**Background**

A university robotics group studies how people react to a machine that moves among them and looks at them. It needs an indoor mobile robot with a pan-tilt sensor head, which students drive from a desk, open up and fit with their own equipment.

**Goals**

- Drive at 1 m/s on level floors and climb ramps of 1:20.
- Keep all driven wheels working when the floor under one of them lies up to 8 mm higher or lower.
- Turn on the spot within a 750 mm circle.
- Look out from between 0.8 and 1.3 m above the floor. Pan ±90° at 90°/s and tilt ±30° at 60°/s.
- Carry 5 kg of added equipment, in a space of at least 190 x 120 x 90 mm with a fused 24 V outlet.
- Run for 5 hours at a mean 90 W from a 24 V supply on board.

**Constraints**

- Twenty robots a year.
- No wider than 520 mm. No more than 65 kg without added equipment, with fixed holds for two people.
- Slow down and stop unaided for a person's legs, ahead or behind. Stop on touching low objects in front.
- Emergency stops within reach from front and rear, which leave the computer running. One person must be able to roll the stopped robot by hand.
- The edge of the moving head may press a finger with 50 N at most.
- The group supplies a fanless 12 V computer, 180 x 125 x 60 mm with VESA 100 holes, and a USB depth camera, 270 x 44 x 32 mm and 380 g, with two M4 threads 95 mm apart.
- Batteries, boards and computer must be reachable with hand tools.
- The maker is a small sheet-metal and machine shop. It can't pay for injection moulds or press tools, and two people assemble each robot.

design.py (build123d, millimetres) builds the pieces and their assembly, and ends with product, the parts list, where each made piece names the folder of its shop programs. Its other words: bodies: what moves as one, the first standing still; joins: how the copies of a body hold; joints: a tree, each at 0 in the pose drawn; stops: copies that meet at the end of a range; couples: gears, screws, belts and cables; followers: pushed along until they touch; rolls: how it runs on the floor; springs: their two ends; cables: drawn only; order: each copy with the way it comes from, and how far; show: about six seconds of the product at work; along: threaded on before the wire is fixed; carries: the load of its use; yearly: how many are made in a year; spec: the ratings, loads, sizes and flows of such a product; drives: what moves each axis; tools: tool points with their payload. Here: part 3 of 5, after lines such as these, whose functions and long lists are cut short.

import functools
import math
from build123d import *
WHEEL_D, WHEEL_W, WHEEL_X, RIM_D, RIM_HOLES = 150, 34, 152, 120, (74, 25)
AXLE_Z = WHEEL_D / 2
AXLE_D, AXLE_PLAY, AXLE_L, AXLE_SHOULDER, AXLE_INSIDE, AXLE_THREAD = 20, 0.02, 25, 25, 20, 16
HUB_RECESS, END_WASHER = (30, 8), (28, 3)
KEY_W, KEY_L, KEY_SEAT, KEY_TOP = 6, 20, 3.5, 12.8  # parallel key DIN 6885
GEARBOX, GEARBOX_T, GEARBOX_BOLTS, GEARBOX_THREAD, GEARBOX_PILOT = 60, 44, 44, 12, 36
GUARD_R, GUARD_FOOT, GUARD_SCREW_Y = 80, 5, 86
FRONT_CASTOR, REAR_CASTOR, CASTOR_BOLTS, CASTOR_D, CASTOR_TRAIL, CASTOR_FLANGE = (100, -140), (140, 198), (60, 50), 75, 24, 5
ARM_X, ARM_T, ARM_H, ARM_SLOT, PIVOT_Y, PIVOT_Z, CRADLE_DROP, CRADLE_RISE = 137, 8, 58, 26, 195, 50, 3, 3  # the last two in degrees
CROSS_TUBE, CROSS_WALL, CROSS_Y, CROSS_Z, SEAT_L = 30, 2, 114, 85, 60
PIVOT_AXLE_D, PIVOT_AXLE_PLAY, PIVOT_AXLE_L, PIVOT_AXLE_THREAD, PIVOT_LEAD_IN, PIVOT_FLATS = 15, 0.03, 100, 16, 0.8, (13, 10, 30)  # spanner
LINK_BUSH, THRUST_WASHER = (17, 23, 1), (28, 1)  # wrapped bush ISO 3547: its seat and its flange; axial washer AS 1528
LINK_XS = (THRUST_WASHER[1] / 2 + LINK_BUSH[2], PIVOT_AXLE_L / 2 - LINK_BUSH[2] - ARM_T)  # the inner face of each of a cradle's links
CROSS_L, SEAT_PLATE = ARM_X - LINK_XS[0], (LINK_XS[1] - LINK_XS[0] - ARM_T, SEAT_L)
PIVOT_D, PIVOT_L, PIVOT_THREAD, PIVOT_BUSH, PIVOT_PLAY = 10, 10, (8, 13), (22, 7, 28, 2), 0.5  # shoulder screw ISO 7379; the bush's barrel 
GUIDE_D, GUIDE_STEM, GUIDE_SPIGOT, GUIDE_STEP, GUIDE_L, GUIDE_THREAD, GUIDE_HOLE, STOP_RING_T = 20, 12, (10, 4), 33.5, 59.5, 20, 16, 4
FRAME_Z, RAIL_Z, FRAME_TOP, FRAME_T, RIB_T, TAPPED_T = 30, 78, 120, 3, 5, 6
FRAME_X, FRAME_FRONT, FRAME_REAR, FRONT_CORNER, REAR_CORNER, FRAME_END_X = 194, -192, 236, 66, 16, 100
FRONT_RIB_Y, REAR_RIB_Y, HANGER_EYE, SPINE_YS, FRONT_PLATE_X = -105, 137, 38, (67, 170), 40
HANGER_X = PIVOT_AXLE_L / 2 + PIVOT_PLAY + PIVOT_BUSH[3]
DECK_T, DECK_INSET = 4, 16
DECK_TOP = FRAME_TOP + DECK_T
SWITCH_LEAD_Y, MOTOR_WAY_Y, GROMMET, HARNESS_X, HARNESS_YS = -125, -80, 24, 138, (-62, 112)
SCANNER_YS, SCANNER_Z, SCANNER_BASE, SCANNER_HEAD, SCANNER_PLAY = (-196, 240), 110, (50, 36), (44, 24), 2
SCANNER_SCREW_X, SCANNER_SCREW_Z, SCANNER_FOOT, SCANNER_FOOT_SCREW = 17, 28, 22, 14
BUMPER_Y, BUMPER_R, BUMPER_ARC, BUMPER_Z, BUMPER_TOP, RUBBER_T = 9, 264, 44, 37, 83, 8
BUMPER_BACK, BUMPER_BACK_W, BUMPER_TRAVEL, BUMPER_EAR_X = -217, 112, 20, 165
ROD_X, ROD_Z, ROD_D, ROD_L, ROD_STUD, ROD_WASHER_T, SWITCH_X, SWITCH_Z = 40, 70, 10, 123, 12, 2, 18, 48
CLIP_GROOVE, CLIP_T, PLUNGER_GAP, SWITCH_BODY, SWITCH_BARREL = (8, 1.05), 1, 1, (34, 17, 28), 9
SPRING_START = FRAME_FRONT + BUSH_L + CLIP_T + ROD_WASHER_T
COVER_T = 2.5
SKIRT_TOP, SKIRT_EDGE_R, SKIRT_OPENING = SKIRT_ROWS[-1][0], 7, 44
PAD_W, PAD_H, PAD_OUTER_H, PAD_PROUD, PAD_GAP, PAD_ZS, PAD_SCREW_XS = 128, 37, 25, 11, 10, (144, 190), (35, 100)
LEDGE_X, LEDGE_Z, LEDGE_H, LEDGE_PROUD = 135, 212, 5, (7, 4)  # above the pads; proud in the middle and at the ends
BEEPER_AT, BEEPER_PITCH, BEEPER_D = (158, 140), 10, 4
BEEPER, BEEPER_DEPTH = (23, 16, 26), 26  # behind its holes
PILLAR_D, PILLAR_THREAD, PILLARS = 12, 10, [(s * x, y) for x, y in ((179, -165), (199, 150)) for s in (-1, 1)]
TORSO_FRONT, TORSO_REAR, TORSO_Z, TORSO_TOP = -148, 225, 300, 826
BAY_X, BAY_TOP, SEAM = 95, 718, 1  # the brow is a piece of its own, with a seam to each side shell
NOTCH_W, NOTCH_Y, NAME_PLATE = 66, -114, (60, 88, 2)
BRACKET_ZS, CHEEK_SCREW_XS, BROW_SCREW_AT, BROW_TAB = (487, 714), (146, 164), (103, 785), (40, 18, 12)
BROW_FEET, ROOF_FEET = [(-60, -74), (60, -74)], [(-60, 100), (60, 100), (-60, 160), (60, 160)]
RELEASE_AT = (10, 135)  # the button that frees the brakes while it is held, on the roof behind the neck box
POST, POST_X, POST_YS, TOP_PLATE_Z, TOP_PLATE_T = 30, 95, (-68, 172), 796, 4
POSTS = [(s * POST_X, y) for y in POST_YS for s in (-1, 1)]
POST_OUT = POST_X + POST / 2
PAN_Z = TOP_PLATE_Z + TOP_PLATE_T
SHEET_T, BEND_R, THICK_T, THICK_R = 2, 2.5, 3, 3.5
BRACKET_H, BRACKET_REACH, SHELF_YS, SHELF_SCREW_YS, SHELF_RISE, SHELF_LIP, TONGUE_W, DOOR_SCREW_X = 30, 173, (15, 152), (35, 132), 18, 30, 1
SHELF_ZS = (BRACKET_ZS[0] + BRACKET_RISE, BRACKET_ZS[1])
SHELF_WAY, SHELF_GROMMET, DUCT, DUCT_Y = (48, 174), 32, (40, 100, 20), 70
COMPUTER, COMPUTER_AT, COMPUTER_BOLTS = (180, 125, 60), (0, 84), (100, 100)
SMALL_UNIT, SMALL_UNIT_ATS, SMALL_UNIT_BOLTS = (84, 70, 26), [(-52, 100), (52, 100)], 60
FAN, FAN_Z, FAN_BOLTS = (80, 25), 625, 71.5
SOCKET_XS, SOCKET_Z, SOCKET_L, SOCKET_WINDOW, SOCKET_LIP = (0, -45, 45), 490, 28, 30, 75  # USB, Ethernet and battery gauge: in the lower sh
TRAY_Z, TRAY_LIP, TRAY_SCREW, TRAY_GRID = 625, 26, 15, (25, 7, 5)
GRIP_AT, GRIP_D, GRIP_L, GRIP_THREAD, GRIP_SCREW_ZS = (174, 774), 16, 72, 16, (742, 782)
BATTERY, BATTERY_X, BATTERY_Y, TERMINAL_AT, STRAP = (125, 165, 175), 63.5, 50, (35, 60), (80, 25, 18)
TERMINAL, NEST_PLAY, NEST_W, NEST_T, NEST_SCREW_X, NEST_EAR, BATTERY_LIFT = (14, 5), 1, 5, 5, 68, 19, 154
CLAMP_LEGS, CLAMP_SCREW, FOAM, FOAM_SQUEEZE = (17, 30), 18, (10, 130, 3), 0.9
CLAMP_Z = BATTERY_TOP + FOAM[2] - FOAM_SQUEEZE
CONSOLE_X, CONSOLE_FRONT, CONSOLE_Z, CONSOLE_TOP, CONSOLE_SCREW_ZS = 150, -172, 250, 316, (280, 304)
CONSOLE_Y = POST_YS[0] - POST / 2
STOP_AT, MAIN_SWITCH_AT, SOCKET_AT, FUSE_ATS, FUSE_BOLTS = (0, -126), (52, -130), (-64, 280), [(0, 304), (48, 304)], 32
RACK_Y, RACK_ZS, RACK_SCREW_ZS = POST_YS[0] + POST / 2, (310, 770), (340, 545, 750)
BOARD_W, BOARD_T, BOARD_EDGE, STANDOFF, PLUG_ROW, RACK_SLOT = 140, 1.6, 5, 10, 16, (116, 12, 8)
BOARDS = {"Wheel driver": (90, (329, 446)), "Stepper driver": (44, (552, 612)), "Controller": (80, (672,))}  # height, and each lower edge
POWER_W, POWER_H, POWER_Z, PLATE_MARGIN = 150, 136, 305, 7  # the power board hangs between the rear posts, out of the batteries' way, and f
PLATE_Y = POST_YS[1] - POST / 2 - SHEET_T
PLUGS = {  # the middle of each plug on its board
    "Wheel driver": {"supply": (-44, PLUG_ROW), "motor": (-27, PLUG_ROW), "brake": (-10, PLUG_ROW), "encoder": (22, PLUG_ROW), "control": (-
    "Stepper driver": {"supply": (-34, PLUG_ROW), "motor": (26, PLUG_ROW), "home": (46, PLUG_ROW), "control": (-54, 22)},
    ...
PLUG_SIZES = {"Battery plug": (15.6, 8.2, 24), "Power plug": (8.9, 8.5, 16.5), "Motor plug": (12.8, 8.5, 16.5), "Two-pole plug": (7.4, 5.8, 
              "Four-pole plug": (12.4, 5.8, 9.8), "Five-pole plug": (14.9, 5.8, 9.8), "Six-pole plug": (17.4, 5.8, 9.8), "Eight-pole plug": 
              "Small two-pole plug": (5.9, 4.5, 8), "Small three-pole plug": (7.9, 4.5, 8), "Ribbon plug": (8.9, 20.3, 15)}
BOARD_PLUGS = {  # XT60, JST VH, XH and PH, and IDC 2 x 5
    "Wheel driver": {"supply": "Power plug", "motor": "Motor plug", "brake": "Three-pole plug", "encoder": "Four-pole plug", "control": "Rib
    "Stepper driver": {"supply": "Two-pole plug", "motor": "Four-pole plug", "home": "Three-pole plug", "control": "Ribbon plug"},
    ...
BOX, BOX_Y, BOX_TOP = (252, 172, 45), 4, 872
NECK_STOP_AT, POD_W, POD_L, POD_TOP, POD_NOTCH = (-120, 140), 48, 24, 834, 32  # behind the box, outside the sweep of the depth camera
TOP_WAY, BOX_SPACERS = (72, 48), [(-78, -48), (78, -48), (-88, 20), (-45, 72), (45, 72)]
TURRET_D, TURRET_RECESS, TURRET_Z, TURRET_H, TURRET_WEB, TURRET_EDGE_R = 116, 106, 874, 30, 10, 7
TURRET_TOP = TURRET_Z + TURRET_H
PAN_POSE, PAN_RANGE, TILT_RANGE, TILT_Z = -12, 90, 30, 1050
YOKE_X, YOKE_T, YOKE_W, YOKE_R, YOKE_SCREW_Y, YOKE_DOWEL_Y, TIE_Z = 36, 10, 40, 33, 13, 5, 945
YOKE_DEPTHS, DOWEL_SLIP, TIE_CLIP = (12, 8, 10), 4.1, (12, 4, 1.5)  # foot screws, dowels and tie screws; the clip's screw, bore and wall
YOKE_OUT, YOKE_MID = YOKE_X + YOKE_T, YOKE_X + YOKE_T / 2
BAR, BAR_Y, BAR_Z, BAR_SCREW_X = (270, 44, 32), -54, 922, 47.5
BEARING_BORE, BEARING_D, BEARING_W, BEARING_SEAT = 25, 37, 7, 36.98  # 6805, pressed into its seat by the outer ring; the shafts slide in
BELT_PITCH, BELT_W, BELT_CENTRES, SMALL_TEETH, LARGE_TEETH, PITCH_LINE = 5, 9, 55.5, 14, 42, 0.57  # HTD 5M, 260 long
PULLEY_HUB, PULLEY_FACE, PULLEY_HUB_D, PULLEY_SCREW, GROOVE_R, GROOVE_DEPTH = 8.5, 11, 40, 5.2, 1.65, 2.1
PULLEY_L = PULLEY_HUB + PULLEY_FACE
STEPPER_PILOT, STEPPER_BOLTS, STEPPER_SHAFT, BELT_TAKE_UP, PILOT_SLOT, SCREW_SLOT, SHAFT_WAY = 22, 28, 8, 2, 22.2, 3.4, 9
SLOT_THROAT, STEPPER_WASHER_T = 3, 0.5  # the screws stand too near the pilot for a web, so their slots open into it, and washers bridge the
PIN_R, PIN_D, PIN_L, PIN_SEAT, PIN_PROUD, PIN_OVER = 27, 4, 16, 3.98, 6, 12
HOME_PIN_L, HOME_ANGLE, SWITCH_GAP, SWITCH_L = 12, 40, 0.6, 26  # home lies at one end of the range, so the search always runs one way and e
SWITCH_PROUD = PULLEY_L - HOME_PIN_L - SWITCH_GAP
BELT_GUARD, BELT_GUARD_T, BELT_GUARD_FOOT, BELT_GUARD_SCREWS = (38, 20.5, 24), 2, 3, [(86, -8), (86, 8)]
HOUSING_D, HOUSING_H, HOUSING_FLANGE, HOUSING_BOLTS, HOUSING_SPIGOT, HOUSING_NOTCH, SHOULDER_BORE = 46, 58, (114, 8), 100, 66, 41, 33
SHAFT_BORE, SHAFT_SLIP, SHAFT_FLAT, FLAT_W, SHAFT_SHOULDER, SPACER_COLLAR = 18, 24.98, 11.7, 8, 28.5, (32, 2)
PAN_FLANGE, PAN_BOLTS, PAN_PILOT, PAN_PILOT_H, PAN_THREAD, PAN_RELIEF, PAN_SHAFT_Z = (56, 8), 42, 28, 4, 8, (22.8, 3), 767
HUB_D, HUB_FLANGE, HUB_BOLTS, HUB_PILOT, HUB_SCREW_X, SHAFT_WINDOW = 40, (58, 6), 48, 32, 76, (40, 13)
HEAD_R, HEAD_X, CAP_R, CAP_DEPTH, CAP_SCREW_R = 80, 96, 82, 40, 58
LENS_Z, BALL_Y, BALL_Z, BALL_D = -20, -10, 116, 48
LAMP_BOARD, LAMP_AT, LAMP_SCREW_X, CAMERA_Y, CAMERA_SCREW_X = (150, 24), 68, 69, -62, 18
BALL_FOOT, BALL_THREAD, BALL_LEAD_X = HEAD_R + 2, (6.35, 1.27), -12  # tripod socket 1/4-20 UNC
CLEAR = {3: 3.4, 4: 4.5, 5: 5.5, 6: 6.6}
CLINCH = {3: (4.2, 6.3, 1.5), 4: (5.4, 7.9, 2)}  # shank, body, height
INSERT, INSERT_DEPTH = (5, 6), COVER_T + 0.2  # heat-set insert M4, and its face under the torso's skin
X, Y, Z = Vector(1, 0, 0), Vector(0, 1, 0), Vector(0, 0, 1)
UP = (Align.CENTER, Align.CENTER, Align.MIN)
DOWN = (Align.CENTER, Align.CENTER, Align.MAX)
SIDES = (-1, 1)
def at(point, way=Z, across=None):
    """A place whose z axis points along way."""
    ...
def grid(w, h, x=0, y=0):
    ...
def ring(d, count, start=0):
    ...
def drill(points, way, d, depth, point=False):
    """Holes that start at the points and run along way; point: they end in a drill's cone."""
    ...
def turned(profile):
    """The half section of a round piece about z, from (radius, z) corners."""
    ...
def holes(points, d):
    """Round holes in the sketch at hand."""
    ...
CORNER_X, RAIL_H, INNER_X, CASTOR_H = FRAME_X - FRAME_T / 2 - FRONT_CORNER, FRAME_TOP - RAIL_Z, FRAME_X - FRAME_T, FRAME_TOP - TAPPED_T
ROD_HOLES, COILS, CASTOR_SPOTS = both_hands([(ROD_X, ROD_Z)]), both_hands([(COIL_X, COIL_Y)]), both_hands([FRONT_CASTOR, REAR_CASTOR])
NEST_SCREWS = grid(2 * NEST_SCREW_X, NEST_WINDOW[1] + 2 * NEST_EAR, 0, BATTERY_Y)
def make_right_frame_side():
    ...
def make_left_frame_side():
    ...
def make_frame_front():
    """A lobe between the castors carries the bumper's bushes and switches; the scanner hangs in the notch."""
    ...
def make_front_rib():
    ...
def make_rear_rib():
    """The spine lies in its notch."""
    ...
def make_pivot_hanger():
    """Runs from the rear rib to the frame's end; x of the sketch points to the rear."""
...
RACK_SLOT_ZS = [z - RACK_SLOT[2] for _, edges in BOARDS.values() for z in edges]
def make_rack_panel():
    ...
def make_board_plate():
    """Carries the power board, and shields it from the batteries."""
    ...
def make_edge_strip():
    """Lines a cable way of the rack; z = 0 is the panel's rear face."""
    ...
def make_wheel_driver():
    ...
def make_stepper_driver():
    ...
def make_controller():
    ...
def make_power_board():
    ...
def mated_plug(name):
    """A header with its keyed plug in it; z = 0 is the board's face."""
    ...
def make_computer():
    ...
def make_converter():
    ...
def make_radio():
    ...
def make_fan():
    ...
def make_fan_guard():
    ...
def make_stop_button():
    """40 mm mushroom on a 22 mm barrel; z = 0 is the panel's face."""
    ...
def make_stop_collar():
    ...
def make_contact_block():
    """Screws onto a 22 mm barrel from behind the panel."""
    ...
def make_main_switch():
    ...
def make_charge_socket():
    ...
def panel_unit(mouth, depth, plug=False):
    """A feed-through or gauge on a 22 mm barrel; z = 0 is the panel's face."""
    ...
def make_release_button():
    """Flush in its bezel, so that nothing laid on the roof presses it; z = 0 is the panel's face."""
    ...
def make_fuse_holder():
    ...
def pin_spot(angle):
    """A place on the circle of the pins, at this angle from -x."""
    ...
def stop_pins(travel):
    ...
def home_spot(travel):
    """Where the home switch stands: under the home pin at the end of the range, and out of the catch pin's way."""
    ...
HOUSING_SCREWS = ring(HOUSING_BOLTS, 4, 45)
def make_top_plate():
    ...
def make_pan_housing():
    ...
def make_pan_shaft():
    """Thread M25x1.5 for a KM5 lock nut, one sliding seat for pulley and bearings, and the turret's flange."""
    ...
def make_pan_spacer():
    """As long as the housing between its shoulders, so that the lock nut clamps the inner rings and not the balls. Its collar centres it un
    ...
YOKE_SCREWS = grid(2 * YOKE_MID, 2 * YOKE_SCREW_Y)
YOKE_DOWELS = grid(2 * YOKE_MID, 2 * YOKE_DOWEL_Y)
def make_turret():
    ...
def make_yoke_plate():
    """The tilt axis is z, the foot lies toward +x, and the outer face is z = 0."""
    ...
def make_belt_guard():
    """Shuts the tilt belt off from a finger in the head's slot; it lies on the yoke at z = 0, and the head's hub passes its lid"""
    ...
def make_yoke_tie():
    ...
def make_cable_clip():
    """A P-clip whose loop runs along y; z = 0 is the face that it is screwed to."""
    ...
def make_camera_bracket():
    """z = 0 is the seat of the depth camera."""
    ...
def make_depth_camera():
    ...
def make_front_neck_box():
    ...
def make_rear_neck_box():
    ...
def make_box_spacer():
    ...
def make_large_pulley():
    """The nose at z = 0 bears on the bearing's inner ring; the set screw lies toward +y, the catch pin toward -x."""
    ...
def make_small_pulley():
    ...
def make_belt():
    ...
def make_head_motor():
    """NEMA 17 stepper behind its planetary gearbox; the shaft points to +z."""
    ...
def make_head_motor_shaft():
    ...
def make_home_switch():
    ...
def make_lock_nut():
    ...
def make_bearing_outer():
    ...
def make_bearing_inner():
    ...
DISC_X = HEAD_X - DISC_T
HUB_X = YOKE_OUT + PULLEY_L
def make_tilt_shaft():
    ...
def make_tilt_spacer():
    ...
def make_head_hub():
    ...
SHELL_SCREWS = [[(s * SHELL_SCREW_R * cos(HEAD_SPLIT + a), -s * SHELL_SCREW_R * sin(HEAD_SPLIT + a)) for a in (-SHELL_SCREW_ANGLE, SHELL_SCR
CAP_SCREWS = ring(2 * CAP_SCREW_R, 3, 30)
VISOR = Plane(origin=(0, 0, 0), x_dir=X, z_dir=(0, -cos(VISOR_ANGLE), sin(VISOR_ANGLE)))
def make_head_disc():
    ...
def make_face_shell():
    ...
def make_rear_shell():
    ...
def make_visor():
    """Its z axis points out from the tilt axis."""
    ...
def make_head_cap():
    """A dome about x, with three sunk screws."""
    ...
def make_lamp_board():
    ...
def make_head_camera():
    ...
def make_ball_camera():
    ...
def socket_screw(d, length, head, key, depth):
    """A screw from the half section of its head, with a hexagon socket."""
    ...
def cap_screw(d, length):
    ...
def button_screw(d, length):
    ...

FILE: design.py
@functools.cache
def set_screw(d, length):
    return socket_screw(d, length, [(d / 2 - 0.2, 0)], d / 2, d / 2)


@functools.cache
def tapping_screw():
    with BuildPart() as screw:
        revolve(turned([(0, -9.5), (0.3, -9.5), (1.45, -7.2), (1.45, 0), (2.75, 0), (2.75, 1.4), (1.8, 2.4), (0, 2.4)]))
        with Locations((0, 0, 2.4)):
            with PolarLocations(0, 2, angular_range=180):
                Box(3, 0.7, 1.3, align=DOWN, mode=Mode.SUBTRACT)
    return screw.part


@functools.cache
def hex_nut(d, flats, height, collar=0):
    with BuildPart() as nut:
        with BuildSketch():
            RegularPolygon(flats / 2, 6, major_radius=False)
        extrude(amount=height)
        if collar:
            Cylinder(0.46 * flats, height + collar, align=UP)
        drill([(0, 0, 0)], Z, d, height + collar)
    return nut.part


@functools.cache
def clinch_nut(d):
    shank, body, height = CLINCH[d]
    with BuildPart() as nut:
        revolve(turned([(d / 2, -0.9), (shank / 2, -0.9), (shank / 2, 0), (body / 2, 0), (body / 2, height), (d / 2, height)]))
    return nut.part


def make_insert():
    with BuildPart() as insert:
        Cylinder(INSERT[0] / 2, INSERT[1], align=DOWN)
        drill([(0, 0, 0)], -Z, 4, INSERT[1])
    return insert.part


@functools.cache
def washer(bore, d, t):
    with BuildPart() as disc:
        Cylinder(d / 2, t, align=UP)
        drill([(0, 0, 0)], Z, bore, t)
    return disc.part


@functools.cache
def dowel(d, length):
    with BuildPart() as pin:
        Cylinder(d / 2, length, align=UP)
        chamfer(pin.edges().filter_by(GeomType.CIRCLE), 0.1 * d)
    return pin.part


def make_e_clip():
    with BuildPart() as clip:
        with BuildSketch():
            Circle(8)
            holes([(0, 0)], 8)
            with Locations((5, 0)):
                Rectangle(10, 6.6, mode=Mode.SUBTRACT)
        extrude(amount=CLIP_T)
    return clip.part


def grommet(hole, t):
    r = hole / 2
    with BuildPart() as rubber:
        revolve(turned([(r - 3, -2), (r - 0.5, -2), (r + 0.8, 0), (r, 0), (r, t), (r + 2, t), (r + 2, t + 1.5), (r - 3, t + 1.5)]))
    return rubber.part


# ---------------------------------------------------------------- where each copy stands

def facing(y, z, x=0):
    """Upright and looking to the front."""
    return at((x, y, z), -Y, X)


def standing(points, z, way=Z):
    return [at((*p, z), way) for p in points]


def both_sides(depth, way):
    """The shell screws' seats on all four brackets."""
    return [at((s * p.origin.X, p.origin.Y, z), Vector(s * p.z_dir.X, p.z_dir.Y) * way) for z in BRACKET_ZS for s in SIDES for p in shell_seats(depth)]


OVER = Rot(180, 0, 0)
RADIAL = Rot(0, 90, 0)  # turns a screw's head toward +x
HANDS = [Rot(0, 180, 0), Location()]  # left, right
MOTORS = [at((s * ARM_X, 0, AXLE_Z), s * X, s * Y) for s in SIDES]
PIVOTS = [at((s * PIVOT_AXLE_L / 2, PIVOT_Y, PIVOT_Z), s * X) for s in SIDES]
GUIDES = standing(COILS, CASTOR_H, -Z)
CASTORS = [Pos(*p, CASTOR_H) for p in CASTOR_SPOTS]
RODS = [at((s * ROD_X, BUMPER_BACK, ROD_Z), Y, -s * X) for s in SIDES]
SWITCHES = [facing(FRAME_FRONT + RIB_T, SWITCH_Z, s * SWITCH_X) for s in SIDES]
SCANNERS = [Pos(0, y, SCANNER_Z) * Rot(0, 0, turn) for y, turn in zip(SCANNER_YS, (0, 180))]
HARNESS_CLIPS = [Pos(s * HARNESS_X, y, DECK_TOP) * Rot(0, 0, 90 - 90 * s * way) for way, y in zip(SIDES, HARNESS_YS) for s in SIDES]
BEEPER_SEAT = on_skirt(*BEEPER_AT, BEEPER_DEPTH)
STOPS = [Pos(*STOP_AT, CONSOLE_Z), Pos(*NECK_STOP_AT, POD_TOP)]
BRACKET_NUTS = [at((s * POST_OUT, y, z), s * X, Z) for z in BRACKET_ZS for s in SIDES for y in POST_YS]
CLAMP_NUTS = [at((s * POST_OUT, y, CLAMP_Z + CLAMP_SCREW), s * X, Z) for s in SIDES for y in POST_YS]
TRAY_NUTS = [at((s * POST_OUT, y, TRAY_Z + TRAY_SCREW), s * X, Z) for s in SIDES for y in POST_YS]
GRIP_NUTS = [at((s * POST_X, GRIP_Y, z), Y, Z) for s in SIDES for z in GRIP_SCREW_ZS]
GRIPS = [facing(GRIP_Y, GRIP_AT[1], s * GRIP_AT[0]) for s in SIDES]
SOCKETS = [at((x, DOOR_Y, SOCKET_Z), Y, X) for x in SOCKET_XS]
BATTERIES = [Pos(s * BATTERY_X, BATTERY_Y, DECK_TOP) * Rot(0, 0, 90 - 90 * s) for s in SIDES]
CONSOLE_NUTS = [at((x, CONSOLE_Y, z), -Y, Z) for x, z in CONSOLE_SCREWS]
RACK_NUTS = [at((x, RACK_Y, z), Y, Z) for x, z in RACK_SCREWS]
PLATE_NUTS = [at((x, PLATE_Y + SHEET_T, z), -Y, Z) for x, z in PLATE_SCREWS]
SHELF_SEATS = [at((s * POST_OUT, y, z), s * X) for z in SHELF_ZS for s in SIDES for y in SHELF_SCREW_YS]
SHELF_TOPS = [z + SHELF_RISE for z in SHELF_ZS]
BOARD_Y = RACK_Y + SHEET_T - STANDOFF
STANDOFFS = [*[at((x, RACK_Y + SHEET_T, z), -Y) for x, z in FRONT_STANDOFFS], *[at((x, PLATE_Y, z), Y) for x, z in REAR_STANDOFFS]]
POWER_BOARD = at((0, PLATE_Y + STANDOFF, POWER_Z), Y, -X)
NECK = Rot(0, 0, PAN_POSE)
HEAD = NECK * Pos(0, 0, TILT_Z)
TIE = NECK * at((0, YOKE_W / 2, TIE_Z), Y, X)
YOKES = [HEAD * at((s * YOKE_OUT, 0, 0), s * X, -Z) for s in SIDES]
BELT_DRIVES = [at((0, 0, TOP_PLATE_Z), -Z, X), YOKES[1]]  # pan, tilt: on the plate's outer face, with the motor toward +x
PULLEYS = [NECK * BELT_DRIVES[0], BELT_DRIVES[1]]

HOME_SWITCHES = [drive * Pos(*home_spot(travel), 0) * Rot(0, 0, travel + HOME_ANGLE) for drive, travel in zip(BELT_DRIVES, (PAN_RANGE, TILT_RANGE))]
SMALL_PULLEYS = [drive * Pos(BELT_CENTRES, 0, 0) for drive in BELT_DRIVES]
HEAD_MOTORS = [pulley * Pos(0, 0, -t) for pulley, t in zip(SMALL_PULLEYS, (TOP_PLATE_T, YOKE_T))]
BEARINGS = [Pos(0, 0, TOP_PLATE_Z), Pos(0, 0, PAN_Z + HOUSING_H - BEARING_W), *[yoke * Pos(0, 0, -BEARING_W) for yoke in YOKES]]
HUBS = [HEAD * at((s * HUB_X, 0, 0), s * X, Y) for s in SIDES]
LAMP = HEAD * VISOR.location * Pos(0, 0, LAMP_AT)
CAMERA = HEAD * facing(CAMERA_Y, LENS_Z)

BAY_BOARDS = [(f"{board}-{k}", board, facing(BOARD_Y, z)) for board, (_, edges) in BOARDS.items() for k, z in enumerate(edges, 1)]
PLUG_SEATS = {kind: [(copy, place * Pos(*PLUGS[board][name], BOARD_T)) for copy, board, place in (*BAY_BOARDS, ("Power board-1", "Power board", POWER_BOARD))
                     for name, plug in BOARD_PLUGS[board].items() if plug == kind] for kind in PLUG_SIZES}

PLACES = {
    "Left frame side": [Location()],
    "Right frame side": [Location()],
    "Frame front": [facing(FRAME_FRONT + RIB_T, 0)],
    "Front rib": [facing(FRONT_RIB_Y + RIB_T, 0)],
    "Rear rib": [facing(REAR_RIB_Y + RIB_T, 0)],
    "Pivot hanger": [at((x, 0, 0), X, Y) for x in (-HANGER_X - RIB_T, HANGER_X)],
    "Spine": [Pos(0, 0, CASTOR_H)],
    "Front castor plate": [Pos(0, 0, CASTOR_H + TAPPED_T / 2) * hand for hand in HANDS],
    "Rear castor plate": [Pos(0, 0, CASTOR_H + TAPPED_T / 2) * hand for hand in HANDS],
    "Spring guide": GUIDES,
    "Pivot bush": [pivot * Pos(0, 0, PIVOT_PLAY + PIVOT_BUSH[3]) for pivot in PIVOTS],
    "Cradle arm": [at((x, 0, AXLE_Z), X, Y) for x in (-ARM_X - ARM_T, ARM_X)],
    "Cradle tube": [Pos(s * (ARM_X - CROSS_L / 2), CROSS_Y, CROSS_Z) for s in SIDES],
    "Cradle link": [at((s * (x + ARM_T / 2) - ARM_T / 2, PIVOT_Y, PIVOT_Z), X, Y) for s in SIDES for x in LINK_XS],
    "Spring seat": [Pos(*p, SEAT_Z - RIB_T) for p in COILS],
    "Link bush": [at((s * x, PIVOT_Y, PIVOT_Z), s * way * X) for s in SIDES for x, way in zip((LINK_XS[0], LINK_XS[1] + ARM_T), SIDES)],
    "Pivot axle": [at((0, PIVOT_Y, PIVOT_Z), X, Y)],
    "Thrust washer": [at((-THRUST_WASHER[1] / 2, PIVOT_Y, PIVOT_Z), X)],
    "Pivot screw, thread lock": PIVOTS,
    "Cradle spring": standing(COILS, SEAT_Z),
    "Stop ring": [guide * Pos(0, 0, z) for z in (GUIDE_STEP, GUIDE_L - STOP_RING_T) for guide in GUIDES],
    "Guide washer": [guide * Pos(0, 0, GUIDE_L) for guide in GUIDES],
    "Guide screw, thread lock": [guide * Pos(0, 0, GUIDE_L + END_WASHER[1]) for guide in GUIDES],
    "Drive motor": MOTORS,
    "Drive motor shaft": MOTORS,
    "Motor screw, thread lock": [motor * Pos(*p, ARM_T) for motor in MOTORS for p in grid(GEARBOX_BOLTS, GEARBOX_BOLTS)],
    "Key": [motor * Pos(AXLE_D / 2 - KEY_SEAT, 0, HUB_START + AXLE_L / 2) for motor in MOTORS],
    "Wheel hub": [motor * Pos(0, 0, HUB_START) for motor in MOTORS],
    "Tyre": [motor * Pos(0, 0, HUB_START) for motor in MOTORS],
    "Wheel washer": [motor * Pos(0, 0, HUB_START + WHEEL_W - HUB_RECESS[1]) for motor in MOTORS],
    "Wheel screw, thread lock": [motor * Pos(0, 0, HUB_START + WHEEL_W - HUB_RECESS[1] + END_WASHER[1]) for motor in MOTORS],
    "Castor top": CASTORS,
    "Castor fork": CASTORS,
    "Castor wheel": [castor * at(CASTOR_AXLE, X) for castor in CASTORS],
    "Castor screw, thread lock": [castor * at((*p, -CASTOR_FLANGE), -Z) for castor in CASTORS for p in grid(*CASTOR_BOLTS)],
    "Bumper plate": [Pos(0, BUMPER_Y, BUMPER_TOP - FRAME_T)],
    "Bumper band": [Pos(0, BUMPER_Y, BUMPER_Z)],
    "Bumper rubber": [Pos(0, BUMPER_Y, BUMPER_Z)],
    "Bumper back": [facing(BUMPER_BACK, ROD_Z)],
    "Bumper rod": RODS,
    "Rod nut": [rod * Pos(0, 0, -FRAME_T) * OVER for rod in RODS],
    "Bumper spring": [rod * Pos(0, 0, SPRING_START - BUMPER_BACK) for rod in RODS],
    "Bumper bush": [at((s * ROD_X, y, ROD_Z), Y) for y in (FRAME_FRONT, FRONT_RIB_Y) for s in SIDES],
    "Rod clip": [rod * Pos(0, 0, ROD_GROOVE) for rod in RODS],
    "Rod washer": [rod * Pos(0, 0, ROD_GROOVE + CLIP_T) for rod in RODS],
    "Bumper switch": SWITCHES,
    "Switch plunger": SWITCHES,
    "Switch nut": [switch * Pos(0, 0, RIB_T) for switch in SWITCHES],
    "Deck": [Pos(0, 0, FRAME_TOP)],
    "Deck screw, thread lock": standing(DECK_SCREWS, DECK_TOP),
    "Deck nut": standing(DECK_NUTS, FRAME_TOP, -Z),
    "Grommet": [*standing(DECK_GROMMETS, FRAME_TOP), Pos(*TOP_WAY, TOP_PLATE_Z)],
    "Wheel guard": [Pos(s * WHEEL_MID, 0, DECK_TOP) for s in SIDES],
    "Wheel guard screw, thread lock": standing(GUARD_SCREWS, DECK_TOP + GUARD_FOOT),
    "Scanner": SCANNERS,
    "Scanner bracket": [scanner * Pos(0, SCANNER_BACK, DECK_TOP - SCANNER_Z) for scanner in SCANNERS],
    "Scanner screw, thread lock": [scanner * at((s * SCANNER_SCREW_X, SCANNER_BACK + SHEET_T, SCANNER_SCREW_Z), Y) for scanner in SCANNERS for s in SIDES],
    "Scanner foot screw, thread lock": standing(SCANNER_FEET, DECK_TOP + SHEET_T),
    "Harness clip": HARNESS_CLIPS,
    "Harness screw, thread lock": standing(HARNESS_SCREWS, DECK_TOP + 2 * TIE_CLIP[2]),
    "Beeper": [at((BEEPER_SEAT.origin.X, BEEPER_SEAT.origin.Y, DECK_TOP), Z, Z.cross(BEEPER_SEAT.z_dir))],
    "Post": [Pos(*p, DECK_TOP) for p in POSTS],
    "Post foot screw, thread lock": standing(POSTS, FRAME_TOP, -Z),
    "Post top screw, thread lock": standing(POSTS, PAN_Z),
    "Skirt pillar": standing(PILLARS, DECK_TOP),
    "Pillar screw": standing(PILLARS, FRAME_TOP, -Z),
    "Battery nest": [Pos(0, 0, DECK_TOP)],
    "Nest screw, thread lock": standing(NEST_SCREWS, DECK_TOP + NEST_T),
    "Battery": BATTERIES,
    "Terminal boot": [battery * Pos(TERMINAL_AT[0], s * TERMINAL_AT[1], BATTERY[2]) for battery in BATTERIES for s in SIDES],
    "Battery clamp": [Pos(s * POST_OUT, POST_MID, CLAMP_Z) * Rot(0, 0, 90 - 90 * s) for s in SIDES],
    "Battery foam": [Pos(s * (POST_OUT + SHEET_T + BEND_R + FOAM[0] / 2), BATTERY_Y, CLAMP_Z) for s in SIDES],
    "Clamp screw, thread lock": [nut * Pos(0, 0, SHEET_T) for nut in CLAMP_NUTS],
    "Skirt": [Location()],
    "Left pad": [Pos(on_skirt(0, z).origin) for z in PAD_ZS],
    "Right pad": [Pos(on_skirt(0, z).origin) for z in PAD_ZS],
    "Pad screw": [seat.location * OVER for seat in PAD_SCREWS],
    "Ledge": [Pos(on_skirt(0, LEDGE_Z).origin)],
    "Skirt washer": standing(PILLARS, SKIRT_TOP),
    "Skirt screw": standing(PILLARS, SKIRT_TOP + 0.8),
    "Slot nut": [*CONSOLE_NUTS, *RACK_NUTS, *PLATE_NUTS, *CLAMP_NUTS, *BRACKET_NUTS, *TRAY_NUTS, *GRIP_NUTS],
    "Console": [Pos(0, 0, CONSOLE_Z)],
    "Console screw, thread lock": [nut * Pos(0, 0, THICK_T) for nut in CONSOLE_NUTS],
    "Stop button": STOPS,
    "Stop collar": STOPS,
    "Stop contact block": [stop * Pos(0, 0, -THICK_T) for stop in STOPS],
    "Main switch": [Pos(*MAIN_SWITCH_AT, CONSOLE_Z)],
    "Main switch block": [Pos(*MAIN_SWITCH_AT, CONSOLE_Z - THICK_T)],
    "Charge socket": [facing(CONSOLE_Y - THICK_T, SOCKET_AT[1], SOCKET_AT[0])],
    "Socket nut": [at((SOCKET_AT[0], CONSOLE_Y, SOCKET_AT[1]), Y, Z)],
    "Fuse holder": [facing(CONSOLE_Y - THICK_T, z, x) for x, z in FUSE_ATS],
    "Fuse holder nut": [at((x, CONSOLE_Y, z), Y) for x, z in FUSE_SCREWS],
    "Fuse holder screw": [at((x, CONSOLE_Y - THICK_T - 4, z), -Y) for x, z in FUSE_SCREWS],
    "Rack panel": [facing(RACK_Y + SHEET_T, 0)],
    "Rack screw, thread lock": [nut * Pos(0, 0, SHEET_T) for nut in RACK_NUTS],
    "Board plate": [facing(PLATE_Y + SHEET_T, 0)],
    "Plate screw, thread lock": [nut * Pos(0, 0, SHEET_T) for nut in PLATE_NUTS],
    "Edge strip": [facing(RACK_Y + SHEET_T, z) for z in RACK_SLOT_ZS],
    "Standoff": STANDOFFS,
    **{name: [facing(BOARD_Y, z) for z in edges] for name, (_, edges) in BOARDS.items()},
    **{kind: [place for _, place in seats] for kind, seats in PLUG_SEATS.items()},
    "Power board": [POWER_BOARD],
    "Board screw": [standoff * Pos(0, 0, STANDOFF + BOARD_T) for standoff in STANDOFFS],
    "Left arched bracket": [Pos(0, 0, BRACKET_ZS[0])],
    "Right arched bracket": [Pos(0, 0, BRACKET_ZS[0])],
    "Shell bracket": [Pos(0, 0, BRACKET_ZS[1]) * hand for hand in HANDS],
    "Bracket nut": both_sides(COVER_T + SHEET_T, -1),
    "Bracket screw, thread lock": [nut * Pos(0, 0, SHEET_T) for nut in BRACKET_NUTS],
    "Computer shelf": [Pos(0, 0, SHELF_ZS[0])],
    "Shelf": [Pos(0, 0, SHELF_ZS[1])],
    "Shelf nut": [seat * Pos(0, 0, -SHEET_T) * OVER for seat in SHELF_SEATS],
    "Tongue nut": [at((x, DOOR_Y - SHEET_T, z), -Y) for x, z in DOOR_SCREWS],
    "Shelf screw, thread lock": [seat * Pos(0, 0, SHEET_T) for seat in SHELF_SEATS],
    "Shelf grommet": [Pos(*SHELF_WAY, z - SHEET_T) for z in SHELF_TOPS],
    "Cable duct": [Pos(0, DUCT_Y, SHELF_TOPS[0] - SHEET_T)],
    "Computer": [Pos(*COMPUTER_AT, SHELF_TOPS[0])],
    "Computer screw, thread lock": standing(COMPUTER_SCREWS, SHELF_TOPS[0] - SHEET_T, -Z),
    "Converter": [Pos(*SMALL_UNIT_ATS[0], SHELF_TOPS[1])],
    "Radio": [Pos(*SMALL_UNIT_ATS[1], SHELF_TOPS[1])],
    "Unit screw, thread lock": standing(SMALL_UNIT_SCREWS, SHELF_TOPS[1] - SHEET_T, -Z),
    "Payload tray": [Pos(0, 0, TRAY_Z)],
    "Tray screw, thread lock": [nut * Pos(0, 0, THICK_T) for nut in TRAY_NUTS],
    "Grip arm": [at((0, GRIP_Y + TAPPED_T / 2, 0), -s * Y, s * X) for s in SIDES],
    "Grip arm screw, thread lock": [nut * Pos(0, 0, TAPPED_T) for nut in GRIP_NUTS],
    "Grip": GRIPS,
    "Grip screw, thread lock": [grip * Pos(0, 0, -TAPPED_T) * OVER for grip in GRIPS],
    "Left shell": [Location()],
    "Right shell": [Location()],
    "Shell screw": [*both_sides(0, 1), *[brow_seat(s, 0).location for s in SIDES]],
    "Rear cover": [Pos(0, TORSO_REAR, TORSO_Z)],
    "Rear cover screw, thread lock": [at((x, TORSO_REAR, z), Y) for x, z in DOOR_SCREWS],
    "Fan": [facing(DOOR_Y, FAN_Z)],
    "Fan screw": [at((x, TORSO_REAR, z), Y) for x, z in grid(FAN_BOLTS, FAN_BOLTS, 0, FAN_Z)],
    "Fan guard": [facing(DOOR_Y - FAN[1], FAN_Z)],
    "Fan nut": [at((x, DOOR_Y - FAN[1] - 1.5, z), -Y) for x, z in grid(FAN_BOLTS, FAN_BOLTS, 0, FAN_Z)],
    "USB socket": SOCKETS[:1],
    "Ethernet socket": SOCKETS[1:2],
    "Battery gauge": SOCKETS[2:],
    "Data socket nut": [socket * Pos(0, 0, -SHEET_T) * OVER for socket in SOCKETS],
    "Brow": [Location()],
    "Brow insert": [brow_seat(s, INSERT_DEPTH).location for s in SIDES],
    "Name plate": [facing(NOTCH_Y, (BAY_TOP + TORSO_TOP) / 2)],
    "Roof": [Location()],
    "Release button": [Pos(*RELEASE_AT, TORSO_TOP)],
    "Release contact block": [Pos(*RELEASE_AT, TORSO_TOP - COVER_T)],
    "Cover foot screw, thread lock": standing([*BROW_FEET, *ROOF_FEET], PAN_Z + 6),
    "Top plate": [Pos(0, 0, TOP_PLATE_Z)],
    "Pan housing": [Pos(0, 0, PAN_Z)],
    "Housing screw, thread lock": standing(HOUSING_SCREWS, TOP_PLATE_Z, -Z),
    "Box spacer": standing(BOX_SPACERS, PAN_Z),
    "Spacer screw": standing(BOX_SPACERS, TOP_PLATE_Z, -Z),
    "Front neck box": [Pos(0, BOX_Y, BOX_TOP)],
    "Rear neck box": [Pos(0, BOX_Y, BOX_TOP)],
    "Box screw, thread lock": standing(BOX_SPACERS, BOX_TOP),
    "Bearing outer ring": BEARINGS,
    "Bearing inner ring": BEARINGS,
    "Pan spacer": [Pos(0, 0, TOP_PLATE_Z + BEARING_W)],
    "Head motor": HEAD_MOTORS,
    "Head motor shaft": HEAD_MOTORS,
    "Head motor washer": [pulley * Pos(*p, 0) for pulley in SMALL_PULLEYS for p in ring(STEPPER_BOLTS, 4, 45)],
    "Pan motor screw, thread lock": [SMALL_PULLEYS[0] * Pos(*p, STEPPER_WASHER_T) for p in ring(STEPPER_BOLTS, 4, 45)],
    "Tilt motor screw, thread lock": [SMALL_PULLEYS[1] * Pos(*p, STEPPER_WASHER_T) for p in ring(STEPPER_BOLTS, 4, 45)],
    "Small pulley": SMALL_PULLEYS,
    "Small pulley set screw, thread lock": [pulley * Pos(STEPPER_SHAFT / 2 + 4.5, 0, 4) * RADIAL for pulley in SMALL_PULLEYS],
    "Large pulley": PULLEYS,
    "Large pulley set screw, thread lock": [pulley * at((0, SHAFT_FLAT + 8, PULLEY_SCREW), Y) for pulley in PULLEYS],
    "Home pin": [pulley * Pos(*pin_spot(HOME_ANGLE), PULLEY_L - HOME_PIN_L) for pulley in PULLEYS],
    "Catch pin": [pulley * Pos(*pin_spot(0), PULLEY_L - PIN_L) for pulley in PULLEYS],
    "Stop pin": [drive * Pos(*p, PIN_PROUD - PIN_L) for drive, travel in zip(BELT_DRIVES, (PAN_RANGE, TILT_RANGE)) for p in stop_pins(travel)],
    "Home switch": [switch * Pos(0, 0, SWITCH_PROUD) for switch in HOME_SWITCHES],
    "Home switch nut": [HOME_SWITCHES[0] * at((0, 0, 0), Z, Y), HOME_SWITCHES[1] * at((0, 0, -YOKE_T), -Z, Y)],  # the pan's lies under the housing, where a socket reaches it
    "Belt": BELT_DRIVES,
    "Belt guard": YOKES[1:],
    "Belt guard screw, thread lock": [YOKES[1] * Pos(*p, BELT_GUARD_FOOT) for p in BELT_GUARD_SCREWS],
    "Pan shaft": [NECK * Pos(0, 0, PAN_SHAFT_Z) * Rot(0, 0, -90)],
    "Lock nut": [PULLEYS[0] * Pos(0, 0, PULLEY_L)],
    "Turret": [NECK * Pos(0, 0, TURRET_Z)],
    "Turret screw": [NECK * place for place in standing(ring(PAN_BOLTS, 4, 45), TURRET_TOP - TURRET_WEB - PAN_FLANGE[1], -Z)],
    "Yoke plate": YOKES,
    "Yoke dowel": [NECK * place for place in standing(YOKE_DOWELS, TURRET_TOP + PIN_PROUD - PIN_L)],
    "Yoke screw": [NECK * place for place in standing(YOKE_SCREWS, TURRET_TOP - TURRET_WEB, -Z)],
    "Yoke tie": [TIE],
    "Clip nut": [TIE * Pos(TIE_CLIP[0], 0, 0) * OVER],
    "Cable clip": [TIE * Pos(0, 0, SHEET_T)],
    "Clip screw, thread lock": [TIE * Pos(TIE_CLIP[0], 0, SHEET_T + 2 * TIE_CLIP[2])],
    "Camera bracket": [NECK * Pos(0, 0, BAR_Z)],
    "Tie screw, thread lock": [NECK * at((s * YOKE_MID, way * (YOKE_W / 2 + t), TIE_Z), way * Y) for way, t in zip(SIDES, (THICK_T, SHEET_T)) for s in SIDES],
    "Depth camera": [NECK * Pos(0, BAR_Y, BAR_Z)],
    "Depth camera screw": [NECK * at((s * BAR_SCREW_X, BAR_Y, BAR_Z - THICK_T), -Z) for s in SIDES],
    "Tilt shaft": [HEAD * at((0, 0, 0), X, Y)],
    "Tilt spacer": YOKES[:1],
    "Head hub": HUBS,
    "Hub set screw, thread lock": [hub * Pos(SHAFT_FLAT + 8, 0, HUB_SCREW_X - HUB_X) * RADIAL for hub in HUBS],
    "Head disc": [HEAD * Pos(x, 0, 0) for x in (-HEAD_X, DISC_X)],
    "Disc screw, thread lock": [hub * Pos(*p, HEAD_X - HUB_X) for hub in HUBS for p in ring(HUB_BOLTS, 4, 45)],
    "Face shell": [HEAD],
    "Rear shell": [HEAD],
    "Drum screw": [HEAD * at((s * HEAD_X, *p), s * X) for s in SIDES for half in SHELL_SCREWS for p in half],
    "Visor": [HEAD * VISOR.location],
    "Lamp board": [LAMP],
    "Lamp screw": [LAMP * at((s * LAMP_SCREW_X, 0, 0), -Z) for s in SIDES],
    "Head camera": [CAMERA],
    "Head camera screw": [CAMERA * at((s * CAMERA_SCREW_X, 0, -2), -Z) for s in SIDES],
    "Ball camera": [HEAD * Pos(0, BALL_Y, BALL_FOOT)],
    "Ball camera screw": [HEAD * at((0, BALL_Y, BALL_FOOT - 10), -Z)],
    "Head cap": [HEAD * Rot(0, 0, 90 - 90 * s) * Pos(HEAD_X, 0, 0) for s in SIDES],
    "Cap screw": [HEAD * at((s * (HEAD_X + 7), *p), s * X) for s in SIDES for p in CAP_SCREWS],
}


def placed(name, piece):
    return [place * piece for place in PLACES[name]]


if __name__ == "__main__":
    assembly = Compound(children=[
        *placed("Left frame side", make_left_frame_side()),  # Left frame side
        *placed("Right frame side", make_right_frame_side()),  # Right frame side
        *placed("Frame front", make_frame_front()),  # Frame front
        *placed("Front rib", make_front_rib()),  # Front rib
        *placed("Rear rib", make_rear_rib()),  # Rear rib
        *placed("Pivot hanger", make_pivot_hanger()),  # Pivot hanger
        *placed("Spine", make_spine()),  # Spine
        *placed("Front castor plate", make_front_castor_plate()),  # Front castor plate
        *placed("Rear castor plate", make_rear_castor_plate()),  # Rear castor plate
        *placed("Spring guide", make_spring_guide()),  # Spring guide
        *placed("Pivot bush", make_pivot_bush()),  # Pivot bush
        *placed("Cradle arm", make_cradle_arm()),  # Cradle arm
        *placed("Cradle tube", make_cradle_tube()),  # Cradle tube
        *placed("Cradle link", make_cradle_link()),  # Cradle link
        *placed("Spring seat", make_spring_seat()),  # Spring seat
        *placed("Link bush", make_link_bush()),  # Link bush
        *placed("Pivot axle", make_pivot_axle()),  # Pivot axle
        *placed("Thrust washer", washer(PIVOT_AXLE_D, *THRUST_WASHER)),  # Thrust washer
        *placed("Pivot screw, thread lock", make_pivot_screw()),  # Pivot screw, thread lock
        *placed("Cradle spring", make_cradle_spring()),  # Cradle spring
        *placed("Stop ring", washer(GUIDE_STEM - 0.2, GUIDE_D, STOP_RING_T)),  # Stop ring
        *placed("Guide washer", washer(CLEAR[6], *END_WASHER)),  # Guide washer
        *placed("Guide screw, thread lock", cap_screw(6, 20)),  # Guide screw, thread lock
        *placed("Drive motor", make_drive_motor()),  # Drive motor
        *placed("Drive motor shaft", make_drive_motor_shaft()),  # Drive motor shaft
        *placed("Motor screw, thread lock", cap_screw(5, 18)),  # Motor screw, thread lock
        *placed("Key", parallel_key(KEY_W, KEY_L)),  # Key
        *placed("Wheel hub", make_wheel_hub()),  # Wheel hub
        *placed("Tyre", make_tyre()),  # Tyre
        *placed("Wheel washer", washer(CLEAR[6], *END_WASHER)),  # Wheel washer
        *placed("Wheel screw, thread lock", cap_screw(6, 16)),  # Wheel screw, thread lock
        *placed("Castor top", make_castor_top()),  # Castor top
        *placed("Castor fork", make_castor_fork()),  # Castor fork
        *placed("Castor wheel", make_castor_wheel()),  # Castor wheel
        *placed("Castor screw, thread lock", cap_screw(6, 12)),  # Castor screw, thread lock
        *placed("Bumper plate", make_bumper_plate()),  # Bumper plate
        *placed("Bumper band", make_bumper_band()),  # Bumper band
        *placed("Bumper rubber", make_bumper_rubber()),  # Bumper rubber
        *placed("Bumper back", make_bumper_back()),  # Bumper back

        *placed("Bumper rod", make_bumper_rod()),  # Bumper rod
        *placed("Rod nut", hex_nut(6, 10, 5.2, 1.8)),  # Rod nut
        *placed("Bumper spring", make_bumper_spring()),  # Bumper spring
        *placed("Bumper bush", make_bumper_bush()),  # Bumper bush
        *placed("Rod clip", make_e_clip()),  # Rod clip
        *placed("Rod washer", washer(10.5, 20, ROD_WASHER_T)),  # Rod washer
        *placed("Bumper switch", make_bumper_switch()),  # Bumper switch
        *placed("Switch plunger", make_switch_plunger()),  # Switch plunger
        *placed("Switch nut", hex_nut(12, 17, 3)),  # Switch nut
        *placed("Deck", make_deck()),  # Deck
        *placed("Deck screw, thread lock", cap_screw(6, 10)),  # Deck screw, thread lock
        *placed("Deck nut", clinch_nut(4)),  # Deck nut
        *placed("Grommet", grommet(GROMMET, DECK_T)),  # Grommet
        *placed("Wheel guard", make_wheel_guard()),  # Wheel guard
        *placed("Wheel guard screw, thread lock", button_screw(4, 12)),  # Wheel guard screw, thread lock
        *placed("Scanner", make_scanner()),  # Scanner
        *placed("Scanner bracket", make_scanner_bracket()),  # Scanner bracket
        *placed("Scanner screw, thread lock", button_screw(3, 6)),  # Scanner screw, thread lock
        *placed("Scanner foot screw, thread lock", button_screw(4, 10)),  # Scanner foot screw, thread lock
        *placed("Harness clip", make_cable_clip()),  # Harness clip
        *placed("Harness screw, thread lock", button_screw(4, 10)),  # Harness screw, thread lock
        *placed("Beeper", make_beeper()),  # Beeper
        *placed("Post", make_post()),  # Post
        *placed("Post foot screw, thread lock", cap_screw(6, 16)),  # Post foot screw, thread lock
        *placed("Post top screw, thread lock", cap_screw(6, 16)),  # Post top screw, thread lock
        *placed("Skirt pillar", make_skirt_pillar()),  # Skirt pillar
        *placed("Pillar screw", cap_screw(4, 10)),  # Pillar screw
        *placed("Battery nest", make_battery_nest()),  # Battery nest
        *placed("Nest screw, thread lock", button_screw(4, 12)),  # Nest screw, thread lock
        *placed("Battery", make_battery()),  # Battery
        *placed("Terminal boot", make_terminal_boot()),  # Terminal boot
        *placed("Battery clamp", make_battery_clamp()),  # Battery clamp
        *placed("Battery foam", make_battery_foam()),  # Battery foam
        *placed("Clamp screw, thread lock", button_screw(5, 8)),  # Clamp screw, thread lock
        *placed("Skirt", make_skirt()),  # Skirt
        *placed("Left pad", make_left_pad()),  # Left pad
        *placed("Right pad", make_right_pad()),  # Right pad
        *placed("Pad screw", tapping_screw()),  # Pad screw
        *placed("Ledge", make_ledge()),  # Ledge
        *placed("Skirt washer", washer(4.3, 9, 0.8)),  # Skirt washer
        *placed("Skirt screw", button_screw(4, 10)),  # Skirt screw
        *placed("Slot nut", make_slot_nut()),  # Slot nut
        *placed("Console", make_console()),  # Console
        *placed("Console screw, thread lock", button_screw(5, 10)),  # Console screw, thread lock
        *placed("Stop button", make_stop_button()),  # Stop button
        *placed("Stop collar", make_stop_collar()),  # Stop collar
        *placed("Stop contact block", make_contact_block()),  # Stop contact block
        *placed("Main switch", make_main_switch()),  # Main switch
        *placed("Main switch block", make_contact_block()),  # Main switch block
        *placed("Charge socket", make_charge_socket()),  # Charge socket
        *placed("Socket nut", hex_nut(22, 27, 4)),  # Socket nut
        *placed("Fuse holder", make_fuse_holder()),  # Fuse holder
        *placed("Fuse holder nut", clinch_nut(3)),  # Fuse holder nut
        *placed("Fuse holder screw", button_screw(3, 10)),  # Fuse holder screw
        *placed("Rack panel", make_rack_panel()),  # Rack panel
        *placed("Rack screw, thread lock", button_screw(5, 8)),  # Rack screw, thread lock
        *placed("Board plate", make_board_plate()),  # Board plate
        *placed("Plate screw, thread lock", button_screw(5, 8)),  # Plate screw, thread lock
        *placed("Edge strip", make_edge_strip()),  # Edge strip
        *placed("Standoff", washer(3, CLINCH[3][0], STANDOFF)),  # Standoff
        *placed("Wheel driver", make_wheel_driver()),  # Wheel driver
        *placed("Stepper driver", make_stepper_driver()),  # Stepper driver
        *placed("Controller", make_controller()),  # Controller
        *placed("Battery plug", mated_plug("Battery plug")),  # Battery plug
        *placed("Power plug", mated_plug("Power plug")),  # Power plug
        *placed("Motor plug", mated_plug("Motor plug")),  # Motor plug
        *placed("Two-pole plug", mated_plug("Two-pole plug")),  # Two-pole plug
        *placed("Three-pole plug", mated_plug("Three-pole plug")),  # Three-pole plug
        *placed("Four-pole plug", mated_plug("Four-pole plug")),  # Four-pole plug
        *placed("Five-pole plug", mated_plug("Five-pole plug")),  # Five-pole plug
        *placed("Six-pole plug", mated_plug("Six-pole plug")),  # Six-pole plug
        *placed("Eight-pole plug", mated_plug("Eight-pole plug")),  # Eight-pole plug
        *placed("Small two-pole plug", mated_plug("Small two-pole plug")),  # Small two-pole plug
        *placed("Small three-pole plug", mated_plug("Small three-pole plug")),  # Small three-pole plug
        *placed("Ribbon plug", mated_plug("Ribbon plug")),  # Ribbon plug
        *placed("Power board", make_power_board()),  # Power board
        *placed("Board screw", button_screw(3, 6)),  # Board screw
        *placed("Left arched bracket", make_left_arched_bracket()),  # Left arched bracket
        *placed("Right arched bracket", make_right_arched_bracket()),  # Right arched bracket
        *placed("Shell bracket", make_shell_bracket()),  # Shell bracket
        *placed("Bracket nut", clinch_nut(4)),  # Bracket nut
        *placed("Bracket screw, thread lock", button_screw(5, 8)),  # Bracket screw, thread lock
        *placed("Computer shelf", make_computer_shelf()),  # Computer shelf
        *placed("Shelf", make_shelf()),  # Shelf
        *placed("Shelf nut", clinch_nut(4)),  # Shelf nut
        *placed("Tongue nut", clinch_nut(4)),  # Tongue nut
        *placed("Shelf screw, thread lock", button_screw(4, 8)),  # Shelf screw, thread lock
        *placed("Shelf grommet", grommet(SHELF_GROMMET, SHEET_T)),  # Shelf grommet
        *placed("Cable duct", make_cable_duct()),  # Cable duct
        *placed("Computer", make_computer()),  # Computer
        *placed("Computer screw, thread lock", button_screw(4, 8)),  # Computer screw, thread lock
        *placed("Converter", make_converter()),  # Converter
        *placed("Radio", make_radio()),  # Radio
        *placed("Unit screw, thread lock", button_screw(4, 8)),  # Unit screw, thread lock
        *placed("Payload tray", make_payload_tray()),  # Payload tray
        *placed("Tray screw, thread lock", button_screw(5, 10)),  # Tray screw, thread lock
        *placed("Grip arm", make_grip_arm()),  # Grip arm
        *placed("Grip arm screw, thread lock", cap_screw(5, 12)),  # Grip arm screw, thread lock
        *placed("Grip", make_grip()),  # Grip
        *placed("Grip screw, thread lock", button_screw(6, 20)),  # Grip screw, thread lock
        *placed("Left shell", make_left_shell()),  # Left shell
        *placed("Right shell", make_right_shell()),  # Right shell
        *placed("Shell screw", button_screw(4, 8)),  # Shell screw
        *placed("Rear cover", make_rear_cover()),  # Rear cover
        *placed("Rear cover screw, thread lock", button_screw(4, 8)),  # Rear cover screw, thread lock
        *placed("Fan", make_fan()),  # Fan
        *placed("Fan screw", button_screw(4, 35)),  # Fan screw
        *placed("Fan guard", make_fan_guard()),  # Fan guard
        *placed("Fan nut", hex_nut(4, 7, 3.2, 1.8)),  # Fan nut
        *placed("USB socket", panel_unit((13, 5.7), 10, plug=True)),  # USB socket
        *placed("Ethernet socket", panel_unit((12, 10), 10, plug=True)),  # Ethernet socket
        *placed("Battery gauge", panel_unit((18, 9), 0.5)),  # Battery gauge
        *placed("Data socket nut", hex_nut(22, 27, 4)),  # Data socket nut
        *placed("Brow", make_brow()),  # Brow
        *placed("Brow insert", make_insert()),  # Brow insert
        *placed("Name plate", make_name_plate()),  # Name plate
        *placed("Roof", make_roof()),  # Roof
        *placed("Release button", make_release_button()),  # Release button
        *placed("Release contact block", make_contact_block()),  # Release contact block
        *placed("Cover foot screw, thread lock", cap_screw(4, 10)),  # Cover foot screw, thread lock
        *placed("Top plate", make_top_plate()),  # Top plate
        *placed("Pan housing", make_pan_housing()),  # Pan housing
        *placed("Housing screw, thread lock", cap_screw(6, 12)),  # Housing screw, thread lock
        *placed("Box spacer", make_box_spacer()),  # Box spacer
        *placed("Spacer screw", cap_screw(4, 10)),  # Spacer screw
        *placed("Front neck box", make_front_neck_box()),  # Front neck box
        *placed("Rear neck box", make_rear_neck_box()),  # Rear neck box
        *placed("Box screw, thread lock", button_screw(4, 8)),  # Box screw, thread lock
        *placed("Bearing outer ring", make_bearing_outer()),  # Bearing outer ring
        *placed("Bearing inner ring", make_bearing_inner()),  # Bearing inner ring
        *placed("Pan spacer", make_pan_spacer()),  # Pan spacer
        *placed("Head motor", make_head_motor()),  # Head motor
        *placed("Head motor shaft", make_head_motor_shaft()),  # Head motor shaft
        *placed("Head motor washer", washer(3.2, 7, STEPPER_WASHER_T)),  # Head motor washer
        *placed("Pan motor screw, thread lock", button_screw(3, 10)),  # Pan motor screw, thread lock
        *placed("Tilt motor screw, thread lock", button_screw(3, 16)),  # Tilt motor screw, thread lock
        *placed("Small pulley", make_small_pulley()),  # Small pulley
        *placed("Small pulley set screw, thread lock", set_screw(4, 5)),  # Small pulley set screw, thread lock
        *placed("Large pulley", make_large_pulley()),  # Large pulley
        *placed("Large pulley set screw, thread lock", set_screw(5, 8)),  # Large pulley set screw, thread lock
        *placed("Home pin", dowel(PIN_D, HOME_PIN_L)),  # Home pin
        *placed("Catch pin", dowel(PIN_D, PIN_L)),  # Catch pin
        *placed("Stop pin", dowel(PIN_D, PIN_L)),  # Stop pin
        *placed("Home switch", make_home_switch()),  # Home switch
        *placed("Home switch nut", hex_nut(5, 7, 2.5)),  # Home switch nut
        *placed("Belt", make_belt()),  # Belt
        *placed("Belt guard", make_belt_guard()),  # Belt guard
        *placed("Belt guard screw, thread lock", button_screw(4, 10)),  # Belt guard screw, thread lock
        *placed("Pan shaft", make_pan_shaft()),  # Pan shaft
        *placed("Lock nut", make_lock_nut()),  # Lock nut
        *placed("Turret", make_turret()),  # Turret
        *placed("Turret screw", cap_screw(4, 16)),  # Turret screw
        *placed("Yoke plate", make_yoke_plate()),  # Yoke plate
        *placed("Yoke dowel", dowel(PIN_D, PIN_L)),  # Yoke dowel
        *placed("Yoke screw", cap_screw(4, 20)),  # Yoke screw
        *placed("Yoke tie", make_yoke_tie()),  # Yoke tie
        *placed("Clip nut", clinch_nut(4)),  # Clip nut
        *placed("Cable clip", make_cable_clip()),  # Cable clip
        *placed("Clip screw, thread lock", button_screw(4, 8)),  # Clip screw, thread lock
        *placed("Camera bracket", make_camera_bracket()),  # Camera bracket
        *placed("Tie screw, thread lock", button_screw(4, 10)),  # Tie screw, thread lock
        *placed("Depth camera", make_depth_camera()),  # Depth camera
        *placed("Depth camera screw", button_screw(4, 8)),  # Depth camera screw
        *placed("Tilt shaft", make_tilt_shaft()),  # Tilt shaft
        *placed("Tilt spacer", make_tilt_spacer()),  # Tilt spacer
        *placed("Head hub", make_head_hub()),  # Head hub
        *placed("Hub set screw, thread lock", set_screw(5, 8)),  # Hub set screw, thread lock
        *placed("Head disc", make_head_disc()),  # Head disc
        *placed("Disc screw, thread lock", button_screw(4, 8)),  # Disc screw, thread lock
        *placed("Face shell", make_face_shell()),  # Face shell
        *placed("Rear shell", make_rear_shell()),  # Rear shell
        *placed("Drum screw", tapping_screw()),  # Drum screw
        *placed("Visor", make_visor()),  # Visor
        *placed("Lamp board", make_lamp_board()),  # Lamp board
        *placed("Lamp screw", tapping_screw()),  # Lamp screw
        *placed("Head camera", make_head_camera()),  # Head camera
        *placed("Head camera screw", tapping_screw()),  # Head camera screw
        *placed("Ball camera", make_ball_camera()),  # Ball camera
        *placed("Ball camera screw", cap_screw(BALL_THREAD[0], 15.9)),  # Ball camera screw
        *placed("Head cap", make_head_cap()),  # Head cap
        *placed("Cap screw", button_screw(3, 10)),  # Cap screw
    ])


# ---------------------------------------------------------------- the product's lists

def copies(*names, only=None):
    """The copies of these pieces: all, or those with the numbers in only."""
    return [f"{name}-{k}" for name in names for k in only or range(1, len(PLACES[name]) + 1)]


def spot(place, point=(0, 0, 0)):
    return [round(v, 3) for v in (place * Pos(*point)).position]


def heading(place, way=Z):
    return [round(v, 4) for v in (place * Pos(*way)).position - place.position]


def put(names, way=Z, travel=100, only=None):
    return {"put": copies(*names.split(" + "), only=only), "from": [round(v, 4) for v in way], "travel": travel}


def drive(name, travel=25, only=None, sense=1, via=()):
    """Steps that bring fasteners in along their own axes; via: the rest of the way out."""
    steps = {}
    for copy in copies(name, only=only):
        way = heading(PLACES[name][int(copy.rpartition("-")[2]) - 1], Z * sense)
        move = {"path": [[v * travel for v in way], *via]} if via else {"from": way, "travel": travel}
        steps.setdefault(tuple(way), {"put": [], **move})["put"].append(copy)
    return list(steps.values())


def built(name, steps, way=Z, travel=100):
    """A group that is built aside, and the step that brings it in."""
    return [{"group": name, "steps": steps}, {"put": [f"@{name}"], "from": [round(v, 4) for v in way], "travel": travel}]


def joined(how, many, *others):
    """Joins the copies in many to the others, an equal share to each."""
    return [[copy, others[k * len(others) // len(many)], how] for k, copy in enumerate(many)]


def made(material, finish, **more):
    return {"material": material, "finish": finish, **more}


def bought(name, finish, grams, material="steel", **more):
    return {"bought": name, "finish": finish, "material": material, "grams": grams, **more}


def thread(d, pitch, start, end, male=False):
    return {"male": male, "d": d, "pitch": pitch, "from": list(start), "to": list(end)}


def tapped(d, pitch, points, depth):
    return [thread(d, pitch, (*p, 0), (*p, depth)) for p in points]


OLIVE, HEAD_GREY, BLACK, DARK = "#5c6353 paint", "#62655f paint", "#17171a paint", "#1c1c20 plastic"
STEEL, SHEET, BAR_STOCK = "mild steel S235", "aluminium 5052-H32", "aluminium 6061-T6"
GEARMOTOR = ("parallel-shaft DC gear motor 24 V 100 W, 5.5 N m at 128 rpm, with sealed spur gearbox 25:1, shaft for 1000 N radial, encoder 500 lines, "
             "spring brake 0.2 N m without hand release, and suppression")
STEPPER = "NEMA 17 geared stepper motor 24 V 1.2 A, 1.6 N m, with planetary gearbox"
CASTOR = "swivel castor 75 mm, 60 kg, with ball bearings"
STOP, SWITCH = "emergency stop button 22 mm, latching, normally closed, 24 V 3 A", "long-stroke plunger switch M12, normally closed, 24 V 3 A, 20 mm overtravel"
ISOLATOR = "rotary main switch 22 mm, 24 V 32 A"
RELEASE = "flush push button 22 mm, spring return, normally open, 24 V 3 A"
